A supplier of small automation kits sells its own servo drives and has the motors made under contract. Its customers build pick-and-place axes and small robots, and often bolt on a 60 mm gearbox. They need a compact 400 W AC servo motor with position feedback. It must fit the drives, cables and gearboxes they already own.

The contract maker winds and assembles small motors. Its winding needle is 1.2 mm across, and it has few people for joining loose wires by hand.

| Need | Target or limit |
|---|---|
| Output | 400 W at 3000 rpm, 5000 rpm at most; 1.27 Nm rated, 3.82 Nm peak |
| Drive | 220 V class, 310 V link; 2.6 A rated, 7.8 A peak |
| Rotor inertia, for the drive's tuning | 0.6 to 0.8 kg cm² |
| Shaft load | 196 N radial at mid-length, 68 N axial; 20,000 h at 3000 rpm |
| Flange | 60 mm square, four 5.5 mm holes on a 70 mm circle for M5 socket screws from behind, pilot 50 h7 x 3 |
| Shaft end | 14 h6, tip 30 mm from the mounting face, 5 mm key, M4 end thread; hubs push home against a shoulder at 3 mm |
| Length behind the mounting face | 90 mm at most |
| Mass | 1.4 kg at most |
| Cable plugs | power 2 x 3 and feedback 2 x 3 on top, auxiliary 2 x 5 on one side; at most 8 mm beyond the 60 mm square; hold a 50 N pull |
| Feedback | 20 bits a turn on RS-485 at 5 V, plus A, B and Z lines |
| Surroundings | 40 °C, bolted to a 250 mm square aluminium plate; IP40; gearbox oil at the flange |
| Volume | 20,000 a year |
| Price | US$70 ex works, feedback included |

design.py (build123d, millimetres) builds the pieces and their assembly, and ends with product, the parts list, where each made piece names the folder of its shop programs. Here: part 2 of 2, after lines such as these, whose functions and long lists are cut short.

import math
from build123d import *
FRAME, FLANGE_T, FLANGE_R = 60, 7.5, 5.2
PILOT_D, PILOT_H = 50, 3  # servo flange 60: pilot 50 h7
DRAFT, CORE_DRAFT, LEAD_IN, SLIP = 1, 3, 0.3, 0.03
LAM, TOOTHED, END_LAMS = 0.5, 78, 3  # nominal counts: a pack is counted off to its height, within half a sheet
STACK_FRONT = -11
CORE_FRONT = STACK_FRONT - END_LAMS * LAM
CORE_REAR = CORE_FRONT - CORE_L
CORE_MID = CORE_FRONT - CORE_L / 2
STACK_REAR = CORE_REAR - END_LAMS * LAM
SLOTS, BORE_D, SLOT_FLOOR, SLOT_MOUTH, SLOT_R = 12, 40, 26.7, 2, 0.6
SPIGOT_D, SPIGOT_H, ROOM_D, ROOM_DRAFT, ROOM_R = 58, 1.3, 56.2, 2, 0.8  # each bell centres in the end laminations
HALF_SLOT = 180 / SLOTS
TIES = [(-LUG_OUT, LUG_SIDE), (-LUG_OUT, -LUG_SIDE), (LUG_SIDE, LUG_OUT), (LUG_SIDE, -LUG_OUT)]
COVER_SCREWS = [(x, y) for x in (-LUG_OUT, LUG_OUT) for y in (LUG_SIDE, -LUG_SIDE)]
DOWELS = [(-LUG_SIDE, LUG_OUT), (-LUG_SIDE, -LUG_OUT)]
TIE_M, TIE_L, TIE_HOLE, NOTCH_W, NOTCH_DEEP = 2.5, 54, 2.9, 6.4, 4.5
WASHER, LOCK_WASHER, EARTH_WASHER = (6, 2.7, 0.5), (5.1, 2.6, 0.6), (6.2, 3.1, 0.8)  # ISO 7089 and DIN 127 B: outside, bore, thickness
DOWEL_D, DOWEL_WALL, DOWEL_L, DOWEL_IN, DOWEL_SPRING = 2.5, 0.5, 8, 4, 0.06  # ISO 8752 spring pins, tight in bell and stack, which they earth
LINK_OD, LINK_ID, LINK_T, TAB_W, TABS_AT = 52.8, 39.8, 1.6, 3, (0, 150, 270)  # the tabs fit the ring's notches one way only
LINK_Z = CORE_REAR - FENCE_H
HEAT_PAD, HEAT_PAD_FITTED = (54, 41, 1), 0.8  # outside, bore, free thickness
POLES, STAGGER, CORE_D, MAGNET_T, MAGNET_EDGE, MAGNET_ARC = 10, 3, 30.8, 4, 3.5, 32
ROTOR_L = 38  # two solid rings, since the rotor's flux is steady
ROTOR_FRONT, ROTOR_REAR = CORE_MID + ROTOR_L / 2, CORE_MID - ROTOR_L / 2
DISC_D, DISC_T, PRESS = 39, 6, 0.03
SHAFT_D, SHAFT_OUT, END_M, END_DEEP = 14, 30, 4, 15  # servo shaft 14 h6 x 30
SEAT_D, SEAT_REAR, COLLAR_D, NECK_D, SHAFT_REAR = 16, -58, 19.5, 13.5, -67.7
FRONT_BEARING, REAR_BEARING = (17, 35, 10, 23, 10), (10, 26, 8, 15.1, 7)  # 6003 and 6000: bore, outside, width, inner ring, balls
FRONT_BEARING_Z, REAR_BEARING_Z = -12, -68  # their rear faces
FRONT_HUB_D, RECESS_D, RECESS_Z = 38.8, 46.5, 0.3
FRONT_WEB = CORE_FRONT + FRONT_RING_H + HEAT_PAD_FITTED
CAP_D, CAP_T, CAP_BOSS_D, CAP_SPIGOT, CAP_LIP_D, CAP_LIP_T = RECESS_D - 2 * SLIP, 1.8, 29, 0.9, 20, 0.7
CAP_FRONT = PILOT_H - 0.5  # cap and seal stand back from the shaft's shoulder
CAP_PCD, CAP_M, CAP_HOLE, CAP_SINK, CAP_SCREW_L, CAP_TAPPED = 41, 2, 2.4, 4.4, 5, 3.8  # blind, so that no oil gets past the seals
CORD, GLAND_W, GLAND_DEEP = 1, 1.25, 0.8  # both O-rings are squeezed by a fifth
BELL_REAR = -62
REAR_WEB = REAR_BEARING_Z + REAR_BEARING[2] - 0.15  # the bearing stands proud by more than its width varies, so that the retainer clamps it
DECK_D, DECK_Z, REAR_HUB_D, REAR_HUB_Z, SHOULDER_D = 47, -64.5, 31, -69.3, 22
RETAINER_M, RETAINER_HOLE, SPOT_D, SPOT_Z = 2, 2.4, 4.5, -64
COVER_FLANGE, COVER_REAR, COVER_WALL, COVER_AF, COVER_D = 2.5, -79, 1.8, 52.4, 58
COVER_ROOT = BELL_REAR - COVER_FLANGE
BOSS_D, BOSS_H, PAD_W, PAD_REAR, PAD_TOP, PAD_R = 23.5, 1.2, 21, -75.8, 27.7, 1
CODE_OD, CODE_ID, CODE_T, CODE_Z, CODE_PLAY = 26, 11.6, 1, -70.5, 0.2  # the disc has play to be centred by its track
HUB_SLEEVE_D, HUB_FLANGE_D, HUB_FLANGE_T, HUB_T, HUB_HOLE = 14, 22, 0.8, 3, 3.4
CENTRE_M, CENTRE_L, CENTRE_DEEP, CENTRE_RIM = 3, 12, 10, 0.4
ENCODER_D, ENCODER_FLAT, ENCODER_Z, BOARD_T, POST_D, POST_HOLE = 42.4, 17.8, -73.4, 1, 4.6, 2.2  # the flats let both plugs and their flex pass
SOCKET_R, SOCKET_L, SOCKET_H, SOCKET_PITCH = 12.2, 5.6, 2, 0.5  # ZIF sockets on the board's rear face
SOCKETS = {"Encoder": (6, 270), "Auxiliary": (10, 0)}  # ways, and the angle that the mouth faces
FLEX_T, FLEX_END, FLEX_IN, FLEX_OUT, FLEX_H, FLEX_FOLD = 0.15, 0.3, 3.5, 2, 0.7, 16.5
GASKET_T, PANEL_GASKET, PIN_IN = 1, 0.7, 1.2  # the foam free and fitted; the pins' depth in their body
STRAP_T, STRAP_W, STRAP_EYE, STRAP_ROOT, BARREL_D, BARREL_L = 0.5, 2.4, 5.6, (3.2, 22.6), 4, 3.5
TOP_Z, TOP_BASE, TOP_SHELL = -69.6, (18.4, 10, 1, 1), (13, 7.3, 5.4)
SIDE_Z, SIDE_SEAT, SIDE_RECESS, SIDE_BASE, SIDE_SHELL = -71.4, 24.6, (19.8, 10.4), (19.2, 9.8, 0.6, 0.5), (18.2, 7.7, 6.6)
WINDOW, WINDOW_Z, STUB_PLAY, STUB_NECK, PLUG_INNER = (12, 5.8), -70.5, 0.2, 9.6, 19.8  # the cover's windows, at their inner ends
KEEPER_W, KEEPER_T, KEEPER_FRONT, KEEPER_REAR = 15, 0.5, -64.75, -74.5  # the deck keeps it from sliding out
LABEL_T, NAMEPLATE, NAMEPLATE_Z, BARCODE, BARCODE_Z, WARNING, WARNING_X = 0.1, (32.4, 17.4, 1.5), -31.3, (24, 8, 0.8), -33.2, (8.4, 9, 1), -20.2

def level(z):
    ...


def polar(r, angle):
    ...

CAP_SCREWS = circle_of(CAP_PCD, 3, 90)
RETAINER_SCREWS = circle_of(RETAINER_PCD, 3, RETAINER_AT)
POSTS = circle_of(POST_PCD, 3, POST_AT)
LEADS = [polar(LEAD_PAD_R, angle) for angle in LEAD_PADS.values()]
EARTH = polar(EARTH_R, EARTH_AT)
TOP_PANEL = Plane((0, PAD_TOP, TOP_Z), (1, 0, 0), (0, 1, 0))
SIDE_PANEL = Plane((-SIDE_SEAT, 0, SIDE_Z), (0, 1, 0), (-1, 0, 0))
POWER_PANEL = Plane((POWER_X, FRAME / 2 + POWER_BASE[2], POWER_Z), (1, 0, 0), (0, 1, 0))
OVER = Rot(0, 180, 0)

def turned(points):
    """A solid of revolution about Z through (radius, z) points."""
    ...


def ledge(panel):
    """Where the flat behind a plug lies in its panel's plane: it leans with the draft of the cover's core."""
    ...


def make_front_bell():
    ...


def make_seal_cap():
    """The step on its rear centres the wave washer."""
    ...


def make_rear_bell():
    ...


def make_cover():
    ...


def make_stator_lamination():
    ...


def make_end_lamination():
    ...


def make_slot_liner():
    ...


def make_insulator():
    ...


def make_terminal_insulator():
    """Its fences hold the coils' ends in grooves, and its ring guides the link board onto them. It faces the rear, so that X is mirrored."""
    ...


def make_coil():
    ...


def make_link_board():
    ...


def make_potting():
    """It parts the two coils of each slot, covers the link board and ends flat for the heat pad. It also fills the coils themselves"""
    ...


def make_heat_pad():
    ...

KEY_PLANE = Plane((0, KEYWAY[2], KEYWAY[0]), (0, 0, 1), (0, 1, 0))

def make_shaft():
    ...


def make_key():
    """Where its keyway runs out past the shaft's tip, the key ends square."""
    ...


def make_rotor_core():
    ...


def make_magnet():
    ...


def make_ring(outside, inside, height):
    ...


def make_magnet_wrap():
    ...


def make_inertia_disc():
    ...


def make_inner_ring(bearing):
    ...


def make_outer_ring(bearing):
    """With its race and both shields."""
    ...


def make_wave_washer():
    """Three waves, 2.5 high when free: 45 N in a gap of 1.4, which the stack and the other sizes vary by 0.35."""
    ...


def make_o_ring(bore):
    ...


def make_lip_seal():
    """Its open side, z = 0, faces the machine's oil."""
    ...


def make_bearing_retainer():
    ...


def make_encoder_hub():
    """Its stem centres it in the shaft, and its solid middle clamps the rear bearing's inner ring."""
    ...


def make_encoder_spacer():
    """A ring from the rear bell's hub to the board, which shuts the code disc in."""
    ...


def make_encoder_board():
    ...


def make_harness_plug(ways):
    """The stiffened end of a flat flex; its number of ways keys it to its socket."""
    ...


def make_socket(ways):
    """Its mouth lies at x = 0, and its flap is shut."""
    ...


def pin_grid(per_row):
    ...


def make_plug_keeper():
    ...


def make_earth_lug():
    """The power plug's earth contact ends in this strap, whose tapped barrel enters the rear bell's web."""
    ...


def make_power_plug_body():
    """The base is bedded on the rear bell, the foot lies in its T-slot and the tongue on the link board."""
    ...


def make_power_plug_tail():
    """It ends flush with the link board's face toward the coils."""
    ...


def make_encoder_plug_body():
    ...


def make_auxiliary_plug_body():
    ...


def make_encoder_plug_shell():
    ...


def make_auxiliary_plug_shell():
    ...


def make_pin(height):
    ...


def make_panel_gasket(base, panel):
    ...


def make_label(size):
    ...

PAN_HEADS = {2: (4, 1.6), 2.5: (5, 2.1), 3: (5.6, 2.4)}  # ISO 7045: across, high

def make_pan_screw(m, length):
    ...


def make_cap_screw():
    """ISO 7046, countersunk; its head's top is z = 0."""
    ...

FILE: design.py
TIE_SHANK, TIE_THREAD, TIE_RECESS = 2.4, 8, 1.2


def tie_head():
    d, k = PAN_HEADS[TIE_M]
    return [(0, k), (0.31 * d, k), (0.4 * d, 0.86 * k), (0.47 * d, 0.66 * k), (d / 2, 0.45 * k), (d / 2, 0.1), (d / 2 - 0.1, 0), (TIE_SHANK / 2, 0)]


def cross_recess(arm=1.2, half=0.3):
    return [p for x, y in ((1, 0), (0, 1), (-1, 0), (0, -1)) for p in ((arm * x + half * y, arm * y - half * x), (arm * x - half * y, arm * y + half * x), (half * (x - y), half * (y + x)))]


def make_tie_screw():
    """Longer than the standard's M2.5 screws, and so headed for this motor."""
    r, start = TIE_M / 2, TIE_THREAD - TIE_L
    with BuildPart() as part:
        add(turned([*tie_head(), (TIE_SHANK / 2, start), (r, start), (r, 0.3 - TIE_L), (r - 0.3, -TIE_L), (0, -TIE_L)]))
        with BuildSketch(level(PAN_HEADS[TIE_M][1])):
            Polygon(*cross_recess(), align=None)
        extrude(amount=-TIE_RECESS, mode=Mode.SUBTRACT)
    return part.part


def make_lock_washer(size):
    """Pressed flat."""
    with BuildPart() as part:
        add(make_ring(*size))
        Box(size[0], 0.3, size[2], align=(Align.MIN, Align.CENTER, Align.MIN), mode=Mode.SUBTRACT)
    return part.part


def make_centre_screw():
    """ISO 7380."""
    with BuildPart() as part:
        add(turned([(0, -CENTRE_L), (1.15, -CENTRE_L), (1.5, 0.35 - CENTRE_L), (1.5, 0), (2.85, 0), (2.85, 0.25), (2.6, 0.66), (1.9, 1.3), (1.2, 1.65), (0, 1.65)]))
        with BuildSketch(level(1.65)):
            RegularPolygon(1, 6, major_radius=False)
        extrude(amount=-1.1, mode=Mode.SUBTRACT)
    return part.part


def make_dowel():
    """A slotted spring pin, 2.8 across when free."""
    with BuildPart() as part:
        add(make_ring(DOWEL_D + DOWEL_SPRING, DOWEL_D - 2 * DOWEL_WALL, DOWEL_L))
        chamfer(part.edges().filter_by(GeomType.CIRCLE).group_by(SortBy.RADIUS)[-1], LEAD_IN)
        Box(DOWEL_D, 0.15, DOWEL_L, align=(Align.MIN, Align.CENTER, Align.MIN), mode=Mode.SUBTRACT)
    return part.part


# The motor lies on its side, its shaft along +x.
MOTOR = Plane((0, 0, FRAME / 2), (0, 1, 0), (1, 0, 0)).location


def at(z=0, xy=(0, 0), turn=0):
    return MOTOR * Pos(*xy, z) * Rot(0, 0, turn)


def on(panel, height=0, xy=(0, 0)):
    return MOTOR * panel.location * Pos(*xy, height)


def socket_place(name):
    return at(ENCODER_Z - BOARD_T, turn=SOCKETS[name][1]) * Pos(SOCKET_R, 0) * Rot(180, 0, 0)


def keeper_place(panel):
    return on(panel) * ledge(panel) * Pos(0, 0, -KEEPER_T)


def in_motor(point, up=0):
    """From the pieces' frame to the product's."""
    return [point.Z, point.X, point.Y + up]


def flex(panel, lift):
    """From a panel plug past the board's flat, across the cover's floor and folded back into its socket."""
    out, rear, bend = panel.z_dir, Vector(0, 0, -1), (PLUG_INNER - ENCODER_FLAT) / 2
    floor, mouth = COVER_REAR + COVER_WALL + lift, ENCODER_Z - BOARD_T - FLEX_H
    fold = (mouth - floor) / 2
    stops = [(PLUG_INNER, WINDOW_Z, -out), (PLUG_INNER - bend, WINDOW_Z - bend, rear), (PLUG_INNER - bend, floor + bend, rear), (ENCODER_FLAT, floor, -out), (0, floor, -out),
             (fold - FLEX_FOLD, floor, -out), (-FLEX_FOLD, floor + fold, -rear), (fold - FLEX_FOLD, mouth, out), (-SOCKET_R - FLEX_OUT, mouth, out)]
    return {"d": FLEX_T, "finish": "#c8781e plastic", "through": [["frame", in_motor(out * r + Vector(0, 0, z), FRAME / 2), in_motor(way)] for r, z, way in stops]}


def copies(name, count, first=1):
    return [f"{name}-{k}" for k in range(first, first + count)]


def put(names, way, travel):
    return {"put": names if isinstance(names, list) else [names], "from": list(way), "travel": travel}


if __name__ == "__main__":
    stator_lamination, end_lamination, rotor_core = make_stator_lamination(), make_end_lamination(), make_rotor_core()
    liner, coil, magnet, dowel, keeper = make_slot_liner(), make_coil(), make_magnet(), make_dowel(), make_plug_keeper()
    tie_screw, cover_screw, cap_screw = make_tie_screw(), make_pan_screw(TIE_M, 6), make_cap_screw()
    retainer_screw, board_screw = make_pan_screw(RETAINER_M, 6), make_pan_screw(2, 14)
    tie_washer, lock_washer = make_ring(*WASHER), make_lock_washer(LOCK_WASHER)
    power_pin, power_tail, top_pin, side_pin = make_pin(3.6), make_power_plug_tail(), make_pin(4.2), make_pin(5.1)
    front_ends = [STACK_FRONT - (k + 1) * LAM for k in range(END_LAMS)]
    rear_ends = [CORE_REAR - (k + 1) * LAM for k in range(END_LAMS)]
    magnet_rows = [(CORE_MID + way * ROTOR_L / 4, 90 + way * STAGGER / 2) for way in (1, -1)]
    washer_z = (FRONT_BEARING_Z + FRONT_BEARING[2] + RECESS_Z - CAP_SPIGOT) / 2

    assembly = Compound(children=[
        at() * make_front_bell(),  # Front bell-1
        at() * make_rear_bell(),  # Rear bell-1
        at() * make_cover(),  # Cover-1
        at() * make_seal_cap(),  # Seal cap-1
        *[at(z) * end_lamination for z in front_ends + rear_ends],  # End lamination
        *[at(CORE_FRONT - (k + 1) * LAM) * stator_lamination for k in range(TOOTHED)],  # Stator lamination
        *[at(CORE_MID, turn=(2 * k + 1) * HALF_SLOT) * liner for k in range(SLOTS)],  # Slot liner
        at(CORE_FRONT) * make_insulator(),  # Insulator-1
        at(CORE_REAR) * OVER * make_terminal_insulator(),  # Terminal insulator-1
        *[at(CORE_MID, turn=2 * k * HALF_SLOT) * coil for k in range(SLOTS)],  # Coil
        at(LINK_Z - LINK_T) * make_link_board(),  # Link board-1
        at() * make_potting(),  # Potting-1
        at(FRONT_WEB - HEAT_PAD[2]) * make_heat_pad(),  # Heat pad-1
        *[at(z, xy) * dowel for z in (STACK_FRONT + DOWEL_IN - DOWEL_L, STACK_REAR - DOWEL_IN) for xy in DOWELS],  # Dowel
        *[at(-NOTCH_DEEP, xy) * tie_washer for xy in TIES],  # Tie washer
        *[at(WASHER[2] - NOTCH_DEEP, xy) * lock_washer for xy in TIES],  # Lock washer
        *[at(WASHER[2] + LOCK_WASHER[2] - NOTCH_DEEP, xy) * tie_screw for xy in TIES],  # Tie screw
        at() * make_shaft(),  # Shaft-1
        on(KEY_PLANE) * make_key(),  # Output key-1
        *[at(z, turn=first) * rotor_core for z, first in magnet_rows],  # Rotor core
        *[at(z, turn=first + k * 360 / POLES) * magnet for z, first in magnet_rows for k in range(POLES)],  # Magnet
        at(ROTOR_REAR) * make_magnet_wrap(),  # Magnet wrap-1
        at(ROTOR_REAR - DISC_T) * make_inertia_disc(),  # Inertia disc-1
        at(FRONT_BEARING_Z) * make_inner_ring(FRONT_BEARING),  # Front bearing inner ring-1
        at(FRONT_BEARING_Z) * make_outer_ring(FRONT_BEARING),  # Front bearing outer ring-1
        at(REAR_BEARING_Z) * make_inner_ring(REAR_BEARING),  # Rear bearing inner ring-1
        at(REAR_BEARING_Z) * make_outer_ring(REAR_BEARING),  # Rear bearing outer ring-1
        at(washer_z) * make_wave_washer(),  # Wave washer-1
        at(CAP_FRONT) * OVER * make_lip_seal(),  # Lip seal-1
        at(RECESS_Z - GLAND_DEEP / 2) * make_o_ring(FRONT_BEARING[1]),  # Cap O-ring-1
        *[at(RECESS_Z + CAP_T, xy) * cap_screw for xy in CAP_SCREWS],  # Cap screw
        at(REAR_BEARING_Z + REAR_BEARING[2]) * make_bearing_retainer(),  # Bearing retainer-1
        *[at(SPOT_Z, xy) * OVER * retainer_screw for xy in RETAINER_SCREWS],  # Retainer screw
        at() * make_encoder_hub(),  # Encoder hub-1
        at(CODE_Z - CODE_T) * make_ring(CODE_OD, CODE_ID, CODE_T),  # Code disc-1
        at(REAR_BEARING_Z - HUB_T) * OVER * make_centre_screw(),  # Centre screw-1
        at() * make_encoder_spacer(),  # Encoder spacer-1
        at(ENCODER_Z - BOARD_T) * make_encoder_board(),  # Encoder board-1
        *[at(ENCODER_Z - BOARD_T, xy) * OVER * board_screw for xy in POSTS],  # Board screw
        socket_place("Encoder") * make_socket(SOCKETS["Encoder"][0]),  # Encoder socket-1
        socket_place("Auxiliary") * make_socket(SOCKETS["Auxiliary"][0]),  # Auxiliary socket-1
        socket_place("Encoder") * make_harness_plug(SOCKETS["Encoder"][0]),  # Encoder harness plug-1
        socket_place("Auxiliary") * make_harness_plug(SOCKETS["Auxiliary"][0]),  # Auxiliary harness plug-1
        at() * make_earth_lug(),  # Earth lug-1
        at(DECK_Z, EARTH) * OVER * make_lock_washer(EARTH_WASHER),  # Earth washer-1
        at(DECK_Z - EARTH_WASHER[2], EARTH) * OVER * make_pan_screw(3, 5),  # Earth screw-1
        at(BELL_REAR - GLAND_DEEP / 2) * make_o_ring(DECK_D),  # Cover O-ring-1
        *[at(COVER_ROOT, xy) * OVER * cover_screw for xy in COVER_SCREWS],  # Cover screw
        at() * make_power_plug_body(),  # Power plug body-1
        *[on(POWER_PANEL, 0, xy) * power_pin for xy in pin_grid(3)],  # Power plug pin
        *[at(LINK_Z, xy) * power_tail for xy in LEADS],  # Power plug tail
        on(TOP_PANEL) * make_encoder_plug_body(),  # Encoder plug body-1
        on(TOP_PANEL, PANEL_GASKET + TOP_BASE[2]) * make_encoder_plug_shell(),  # Encoder plug shell-1
        *[on(TOP_PANEL, PANEL_GASKET + TOP_BASE[2], xy) * top_pin for xy in pin_grid(3)],  # Encoder plug pin
        on(TOP_PANEL) * make_panel_gasket(TOP_BASE, TOP_PANEL),  # Encoder plug gasket-1
        on(SIDE_PANEL) * make_auxiliary_plug_body(),  # Auxiliary plug body-1
        on(SIDE_PANEL, PANEL_GASKET + SIDE_BASE[2]) * make_auxiliary_plug_shell(),  # Auxiliary plug shell-1
        *[on(SIDE_PANEL, PANEL_GASKET + SIDE_BASE[2], xy) * side_pin for xy in pin_grid(5)],  # Auxiliary plug pin
        on(SIDE_PANEL) * make_panel_gasket(SIDE_BASE, SIDE_PANEL),  # Auxiliary plug gasket-1
        *[keeper_place(panel) * keeper for panel in (TOP_PANEL, SIDE_PANEL)],  # Plug keeper
        on(Plane((-FRAME / 2, 0, NAMEPLATE_Z), (0, 0, 1), (-1, 0, 0))) * make_label(NAMEPLATE),  # Nameplate-1
        on(Plane((0, FRAME / 2, BARCODE_Z), (1, 0, 0), (0, 1, 0))) * make_label(BARCODE),  # Serial label-1
        at(COVER_REAR, (WARNING_X, 0)) * OVER * make_label(WARNING),  # Warning label-1
    ])

    FRONT, REAR, ABOVE, NEAR = (1, 0, 0), (-1, 0, 0), (0, 0, 1), (0, -1, 0)
    along, rise = polar(1, ROOM_DRAFT)
    ends, teeth, cores = copies("End lamination", 2 * END_LAMS), copies("Stator lamination", TOOTHED), copies("Rotor core", 2)
    stack = ends[:END_LAMS] + teeth + ends[END_LAMS:]
    coils, liners, magnets, dowels = copies("Coil", SLOTS), copies("Slot liner", SLOTS), copies("Magnet", 2 * POLES), copies("Dowel", 4)
    tails = copies("Power plug tail", 3)
    power_plug = ["Power plug body-1", *copies("Power plug pin", 6), *tails]
    encoder_plug = ["Encoder plug body-1", "Encoder plug shell-1", *copies("Encoder plug pin", 6)]
    auxiliary_plug = ["Auxiliary plug body-1", "Auxiliary plug shell-1", *copies("Auxiliary plug pin", 10)]
    POWER_PLUG = "slide-in motor plug 2x3, keyed, 250 V 8 A, 140 C, with three solder tails and an M3 earth strap"
    ENCODER_PLUG = "shielded panel plug 2x3, 30 V 0.5 A, 125 C, with a polyimide flat flex"
    AUXILIARY_PLUG = "shielded panel plug 2x5, 30 V 0.5 A, 125 C, with a polyimide flat flex"
    FRONT_UNIT, REAR_UNIT = (f"deep-groove ball bearing {size}, polyurea grease for 160 C" for size in ("6003-2Z/C3, 17x35x10", "6000-2Z/C3, 10x26x8"))
    hard = {"material": "bearing steel 100Cr6", "finish": "steel"}
    cast = {"material": "aluminium A380", "finish": "bead-blasted aluminium"}
    iron = {"material": "electrical steel M400-50A", "finish": "steel"}
    foam = {"material": "foam", "finish": "black rubber"}
    label = {"material": "PET", "finish": "white plastic"}
    moulded = {"material": "PPS-GF40", "finish": "black plastic"}
    nylon = {"material": "PA6-GF30 V0", "finish": "black plastic"}
    socket = {"material": "PPS-GF40", "finish": "#e8e0c8 plastic"}
    film = {"material": "PET", "finish": "#c8781e plastic"}

    product = {
        "name": "AC servo motor 400 W, 60 mm flange",
        "yearly": 20000,
        "pieces": {
            "Front bell": {"folder": "front_bell", **cast},
            "Rear bell": {"folder": "rear_bell", **cast},
            "Cover": {"folder": "cover", **cast},
            "Seal cap": {"folder": "seal_cap", "material": "aluminium 6061-T6", "finish": "aluminium"},
            "End lamination": {"folder": "end_lamination", **iron},
            "Stator lamination": {"folder": "stator_lamination", **iron},
            "Rotor core": {"folder": "rotor_core", "material": "sintered steel", "finish": "steel"},
            "Slot liner": {"folder": "slot_liner", "material": "PET-aramid laminate", "finish": "white plastic"},  # film between two aramid papers, class F
            "Insulator": {"folder": "insulator", **moulded},
            "Terminal insulator": {"folder": "terminal_insulator", **moulded},
            "Coil": {"folder": "coil", "material": "copper", "finish": "copper", "flexible": True},  # class F enamelled wire: limp as it is wound, rigid once potted
            "Link board": {"folder": "link_board", "material": "FR4 heat-resistant grade FR5", "finish": "green plastic"},  # epoxy-glass laminate, class F
            "Heat pad": {"folder": "heat_pad", "material": "silicone", "finish": "grey rubber"},  # soft gap-filler sheet, 3 W/mK
            "Shaft": {"folder": "shaft", "material": "steel C45", "finish": "steel"},
            "Inertia disc": {"folder": "inertia_disc", "material": "free-cutting steel 11SMnPb30", "finish": "steel"},
            "Bearing retainer": {"folder": "bearing_retainer", "material": "structural steel S355", "finish": "zinc steel"},
            "Encoder hub": {"folder": "encoder_hub", "material": "aluminium 6061-T6", "finish": "aluminium"},
            "Encoder spacer": {"folder": "encoder_spacer", "material": "PBT-GF30", "finish": "black plastic"},
            "Encoder board": {"folder": "encoder_board", "material": "FR4", "finish": "green plastic"},
            "Plug keeper": {"folder": "plug_keeper", "material": "stainless spring steel 301", "finish": "stainless steel"},
            "Tie screw": {"folder": "tie_screw", "material": "cold-heading steel C10C", "finish": "zinc steel",
                          "threads": [{"male": True, "d": TIE_M, "pitch": 0.45, "from": [0, 0, TIE_THREAD - TIE_L], "to": [0, 0, -TIE_L]}]},
            "Nameplate": {"folder": "nameplate", **label},
            "Serial label": {"folder": "serial_label", **label},
            "Warning label": {"folder": "warning_label", **label},
            "Potting": {"bought": "heat-conducting epoxy potting resin, 1.5 W/mK, class H", "material": "resin", "finish": "#303030 plastic", "grams": 36},
            "Magnet": {"bought": "NdFeB arc magnet N48SH, 10.4 x 4 x 18.9, nickel plated", "material": "steel", "finish": "nickel", "grams": 5.3},
            "Magnet wrap": {"bought": "glass-fibre banding tape with epoxy, 0.2 thick", "material": "fabric", "finish": "#c9b46a plastic", "grams": 1.8},  # soft until it is cured
            "Output key": {"bought": "parallel key DIN 6885 AB 5x5x20", "material": "steel", "finish": "steel", "grams": 3.7},
            "Front bearing inner ring": {"bought": FRONT_UNIT, **hard, "grams": 18},
            "Front bearing outer ring": {"bought": FRONT_UNIT, **hard, "grams": 21},
            "Rear bearing inner ring": {"bought": REAR_UNIT, **hard, "grams": 8},
            "Rear bearing outer ring": {"bought": REAR_UNIT, **hard, "grams": 11},
            "Wave washer": {"bought": "bearing preload wave washer 34.4 x 29 x 0.4, 2.5 free", "material": "spring steel", "finish": "blackened steel", "grams": 0.8, "flexible": True},
            "Lip seal": {"bought": "radial shaft seal G 16x24x3 FKM", "material": "rubber FKM", "finish": "black rubber", "grams": 1.3},
            "Code disc": {"bought": "reflective glass code disc 26 x 11.6 x 1", "material": "glass", "finish": "chrome", "grams": 1.1},
            "Tie washer": {"bought": "ISO7089 M2.5"},
            "Lock washer": {"bought": "spring lock washer DIN 127 B M2.5", "material": "spring steel", "finish": "zinc steel", "grams": 0.07},
            "Earth washer": {"bought": "spring lock washer DIN 127 B M3", "material": "spring steel", "finish": "zinc steel", "grams": 0.13},
            "Cap O-ring": {"bought": "ORING 35x1", "material": "rubber FKM"},
            "Cover O-ring": {"bought": "ORING 47x1", "material": "rubber FKM"},
            "Dowel": {"bought": "slotted spring pin ISO 8752 2.5x8", "material": "spring steel", "finish": "zinc steel", "grams": 0.2},
            "Cover screw": {"bought": "ISO7045 M2.5x6"},
            "Retainer screw": {"bought": "ISO7045 M2x6"},
            "Cap screw": {"bought": "countersunk cross-recess screw ISO 7046 M2x5", "material": "steel", "finish": "zinc steel", "grams": 0.13,
                          "threads": [{"male": True, "d": CAP_M, "pitch": 0.4, "from": [0, 0, (CAP_M - CAP_SINK) / 2], "to": [0, 0, -CAP_SCREW_L]}]},
            "Board screw": {"bought": "ISO7045 M2x14"},
            "Earth screw": {"bought": "ISO7045 M3x5"},
            "Centre screw": {"bought": "ISO7380 M3x12"},
            "Encoder socket": {"bought": "ZIF socket for flat flex, 6 ways at 0.5, 0.5 A, 125 C", **socket, "grams": 0.1},
            "Auxiliary socket": {"bought": "ZIF socket for flat flex, 10 ways at 0.5, 0.5 A, 125 C", **socket, "grams": 0.15},
            "Encoder harness plug": {"bought": "stiffened end of a polyimide flat flex, 6 ways at 0.5", **film, "grams": 0.01},
            "Auxiliary harness plug": {"bought": "stiffened end of a polyimide flat flex, 10 ways at 0.5", **film, "grams": 0.015},
            "Power plug body": {"bought": POWER_PLUG, **nylon, "grams": 1.1},
            "Power plug pin": {"bought": POWER_PLUG, "material": "brass C260", "finish": "gold", "grams": 0.02},
            "Power plug tail": {"bought": POWER_PLUG, "material": "brass C260", "finish": "tin", "grams": 0.01},
            "Earth lug": {"bought": POWER_PLUG, "material": "brass C260", "finish": "tin", "grams": 0.3,
                          "threads": [{"male": False, "d": 3, "pitch": 0.5, "from": [*EARTH, REAR_WEB - BARREL_L], "to": [*EARTH, REAR_WEB + STRAP_T]}]},
            "Encoder plug body": {"bought": ENCODER_PLUG, **nylon, "grams": 0.9},
            "Encoder plug shell": {"bought": ENCODER_PLUG, "material": "steel", "finish": "nickel", "grams": 0.7},
            "Encoder plug pin": {"bought": ENCODER_PLUG, "material": "brass C260", "finish": "gold", "grams": 0.02},
            "Auxiliary plug body": {"bought": AUXILIARY_PLUG, **nylon, "grams": 0.8},
            "Auxiliary plug shell": {"bought": AUXILIARY_PLUG, "material": "steel", "finish": "nickel", "grams": 1.1},
            "Auxiliary plug pin": {"bought": AUXILIARY_PLUG, "material": "brass C260", "finish": "gold", "grams": 0.03},
            "Encoder plug gasket": {"bought": "closed-cell silicone foam gasket for the 2x3 shielded plug", **foam, "grams": 0.02},
            "Auxiliary plug gasket": {"bought": "closed-cell silicone foam gasket for the 2x5 shielded plug", **foam, "grams": 0.02},
        },
        "bodies": {"frame": ["Front bell-1"],
                   "rotor": ["Shaft-1", "Output key-1", *cores, *magnets, "Magnet wrap-1", "Inertia disc-1", "Front bearing inner ring-1", "Rear bearing inner ring-1",
                             "Encoder hub-1", "Code disc-1", "Centre screw-1"]},
        "joins": [
            # A flush laser seam down the middle of each flat makes the stack one piece, electrically too
            *[[a, b, "weld"] for a, b in zip(stack, stack[1:])],
            # The potting fixes liners, insulators and coils to all that they touch; one neighbour is listed for each
            *[[name, teeth[TOOTHED // 2], "glue"] for name in liners],
            ["Insulator-1", teeth[0], "glue"], ["Terminal insulator-1", teeth[-1], "glue"],
            *[["Potting-1", name, "glue"] for name in ("Insulator-1", "Terminal insulator-1", "Link board-1")],
            *[[name, liner, "glue"] for name, liner in zip(coils, liners)],
            *[[name, "Link board-1", "solder"] for name in coils + tails],
            # Each spring pin also bites the cut edges of eight sheets
            *[[name, "Front bell-1" if k < 2 else "Rear bell-1", "press"] for k, name in enumerate(dowels)],
            *[[name, "Shaft-1", "press"] for name in (*cores, "Inertia disc-1", "Front bearing inner ring-1", "Rear bearing inner ring-1")],
            ["Output key-1", "Shaft-1", "press"],  # between the two flanks of its open keyway
            # The wrap is bonded to every magnet; one is listed
            *[[name, cores[k // POLES], "glue"] for k, name in enumerate(magnets)],
            ["Magnet wrap-1", magnets[0], "glue"],
            ["Lip seal-1", "Seal cap-1", "press"],
            ["Code disc-1", "Encoder hub-1", "glue"],
            *[[f"{name} socket-1", "Encoder board-1", "solder"] for name in SOCKETS],
            *[[f"{name} harness plug-1", f"{name} socket-1", "press"] for name in SOCKETS],  # the socket's flap presses its contacts onto the flex
            *[[name, plug[0], "crimp" if "shell" in name else "press"] for plug in (power_plug, encoder_plug, auxiliary_plug) for name in plug[1:]],
            # The labels on the stack stick to every lamination under them
            ["Nameplate-1", teeth[TOOTHED // 2], "glue"], ["Serial label-1", teeth[TOOTHED // 2], "glue"], ["Warning label-1", "Cover-1", "glue"],
        ],
        "joints": [{"name": "shaft", "type": "hinge", "on": "frame", "moves": "rotor", "at": [0, 0, FRAME / 2], "axis": [1, 0, 0]}],
        "drives": [{"joint": "shaft", "by": ["Coil-1", "Magnet-1"], "rated": 1.27, "peak": 3.82, "speed": 30000, "brake": False}],
        "tools": [{"on": "Shaft-1", "at": [SHAFT_OUT / 2, 0, FRAME / 2], "payload_kg": 20}],  # the rated radial load of 196 N, as a weight
        # Rails, both from the servo drive in its cabinet:
        #   three phases, pulsed from a 310 V link, 2.6 A rated and 7.8 A peak: power plug, its three tails, link board, twelve coils in star
        #   5 V, 0.2 A: encoder plug, its flex, encoder board (sensor, controller, line drivers, thermistor)
        # Earth: power plug, its strap and a screw of its own on the rear bell; from there the spring pins reach the welded stack and the front bell.
        # Position goes to the drive on the RS-485 pair of the encoder plug's flex, and as A, B and Z pairs on the auxiliary plug's.
        # The drive holds the fuse and the overload trip, and the stop button cuts the phases there.
        "cables": [flex(TOP_PANEL, 0.45), flex(SIDE_PANEL, 0.2)],
        "order": [
            # The plug's tails are soldered and inspected from the coils' side before the board goes on
            {"group": "links", "steps": [{"put": ["Link board-1"]}, put([*power_plug, "Earth lug-1"], REAR, 10)]},

            # The sheets leave their dies in packs, which are clamped on a mandrel, brought to 42 +-0.25 by one sheet more or less, and welded.
            # The winding is flash-tested at 1.5 kV, then potted under vacuum round a mandrel, in a mould that sets both end faces
            {"group": "stator", "steps": [
                {"put": [stack[0]]}, *[put(name, REAR, 5) for name in stack[1:]],
                put(liners, REAR, 45), put("Insulator-1", FRONT, 10), put("Terminal insulator-1", REAR, 10),
                {"put": coils, "in_place": "wound"}, put("@links", REAR, 15), {"put": ["Potting-1"], "in_place": "poured"}]},
            # The cores are shrunk on in a jig that holds their ribs at the stagger. The wrapped rotor is balanced to G2.5 with a half key,
            # by drilling the front core's face and the inertia disc's, and then magnetised
            {"group": "rotor", "steps": [
                {"put": ["Shaft-1"]}, *[put(name, REAR, 60) for name in cores],
                put(magnets[:POLES], FRONT, 65), put(magnets[POLES:], REAR, 40), put("Inertia disc-1", REAR, 25), {"put": ["Magnet wrap-1"], "in_place": "wound"},
                put(["Front bearing inner ring-1", "Front bearing outer ring-1"], FRONT, 45)]},
            {"group": "rear end", "steps": [
                {"put": ["Rear bell-1"]}, put(dowels[2:], FRONT, 10),
                put(["Rear bearing inner ring-1", "Rear bearing outer ring-1"], FRONT, 25), put("Bearing retainer-1", FRONT, 15), put(copies("Retainer screw", 3), REAR, 15)]},
            {"group": "front end", "steps": [{"put": ["Front bell-1"]}, put(dowels[:2], REAR, 10), put("Heat pad-1", REAR, 15)]},
            {"group": "cap", "steps": [{"put": ["Seal cap-1"]}, put("Lip seal-1", FRONT, 10)]},
            {"group": "pickup", "steps": [{"put": ["Encoder board-1"]}, put([f"{name} socket-1" for name in SOCKETS], REAR, 5)]},
            # Each plug is pressed onto its gasket while the keeper slides in
            {"group": "cover", "steps": [
                {"put": ["Cover-1"]}, put("Encoder plug gasket-1", ABOVE, 10), put(encoder_plug, ABOVE, 15), put("Plug keeper-1", (along, 0, rise), 15),
                put("Auxiliary plug gasket-1", NEAR, 10), put(auxiliary_plug, NEAR, 15), put("Plug keeper-2", (along, -rise, 0), 15)]},
            # Sealant closes both faces of the stack and the T-slot and beds the power plug, and screws without a lock washer get thread locker; neither is a piece
            {"put": ["@rear end"]}, put("@stator", FRONT, 20), put("Earth washer-1", REAR, 10), put("Earth screw-1", REAR, 15),
            # A press leads the rotor through the bore between centres, and backs the rear bearing's inner ring
            put("@rotor", FRONT, 70), put("@front end", FRONT, 50),
            put(copies("Tie washer", 4), FRONT, 10), put(copies("Lock washer", 4), FRONT, 10), put(copies("Tie screw", 4), FRONT, 60),
            put("Wave washer-1", FRONT, 35), put("Cap O-ring-1", FRONT, 35), put("@cap", FRONT, 35), put(copies("Cap screw", 3), FRONT, 35),
            # The centre screw takes 1 N m. Only then is the disc laid on, nudged under a microscope until its track runs true within 0.003, and its glue cured
            put("Cover O-ring-1", REAR, 10), put("Encoder hub-1", REAR, 10), put("Centre screw-1", REAR, 20), put("Code disc-1", REAR, 5),
            # Phasing: with the rotor pulled to a pole by current from U to V, the encoder stores its zero, and in one turn against a master its error table
            put("Encoder spacer-1", REAR, 15), put("@pickup", REAR, 10), put(copies("Board screw", 3), REAR, 20),
            *[put(f"{name} harness plug-1", (0, *polar(1, angle)), 20) for name, (_, angle) in SOCKETS.items()],
            put("@cover", REAR, 20), put(copies("Cover screw", 4), REAR, 25), put("Output key-1", ABOVE, 10),
            put("Nameplate-1", NEAR, 5), put("Serial label-1", ABOVE, 5), put("Warning label-1", REAR, 5),
        ],
        "show": [*[{"move": {"shaft": 120 * k}, "seconds": 0.7} for k in (1, 2, 3)], {"move": {"shaft": 1440}, "seconds": 2, "steady": True}, {"move": {"shaft": 0}, "seconds": 2}],
        "carries": [{"on": ["Shaft-1"], "newtons": 196}],
        # The seat of the cores and the inertia disc is 16 s5 in their H7 bores, the output end 14 h6 and the pilot 50 h7
        "tolerances": {
            "Shaft": {"features": [{"at": [(SEAT_D + PRESS) / 2, 0, CORE_MID], "size": [-0.002, 0.006]}, {"at": [SHAFT_D / 2, 0, SHAFT_OUT / 2], "size": [-0.006, 0.005]}]},
            "Front bell": {"features": [{"at": [PILOT_D / 2, 0, PILOT_H / 2], "size": [-0.015, 0.01]}]},
        },
        "stands": False, "mounted": ["Front bell-1"],
        "spec": {
            "grams": 1245,
            "size": [SHAFT_OUT - COVER_REAR + BOSS_H, None, None], "volts": 220, "watts": 400,
            "mates": [["Front bell-1", "PCD 70"], ["Shaft-1", "M4"]],
            "loads": [{"on": "Shaft-1", "newtons": 196, "way": [0, 0, -1], "at": [SHAFT_OUT / 2, 0, FRAME / 2]}, {"on": "Shaft-1", "newtons": 68, "way": [-1, 0, 0], "at": [SHAFT_OUT, 0, FRAME / 2]},
                      {"joint": "shaft", "newton_metres": 3.82}],
        },
    }
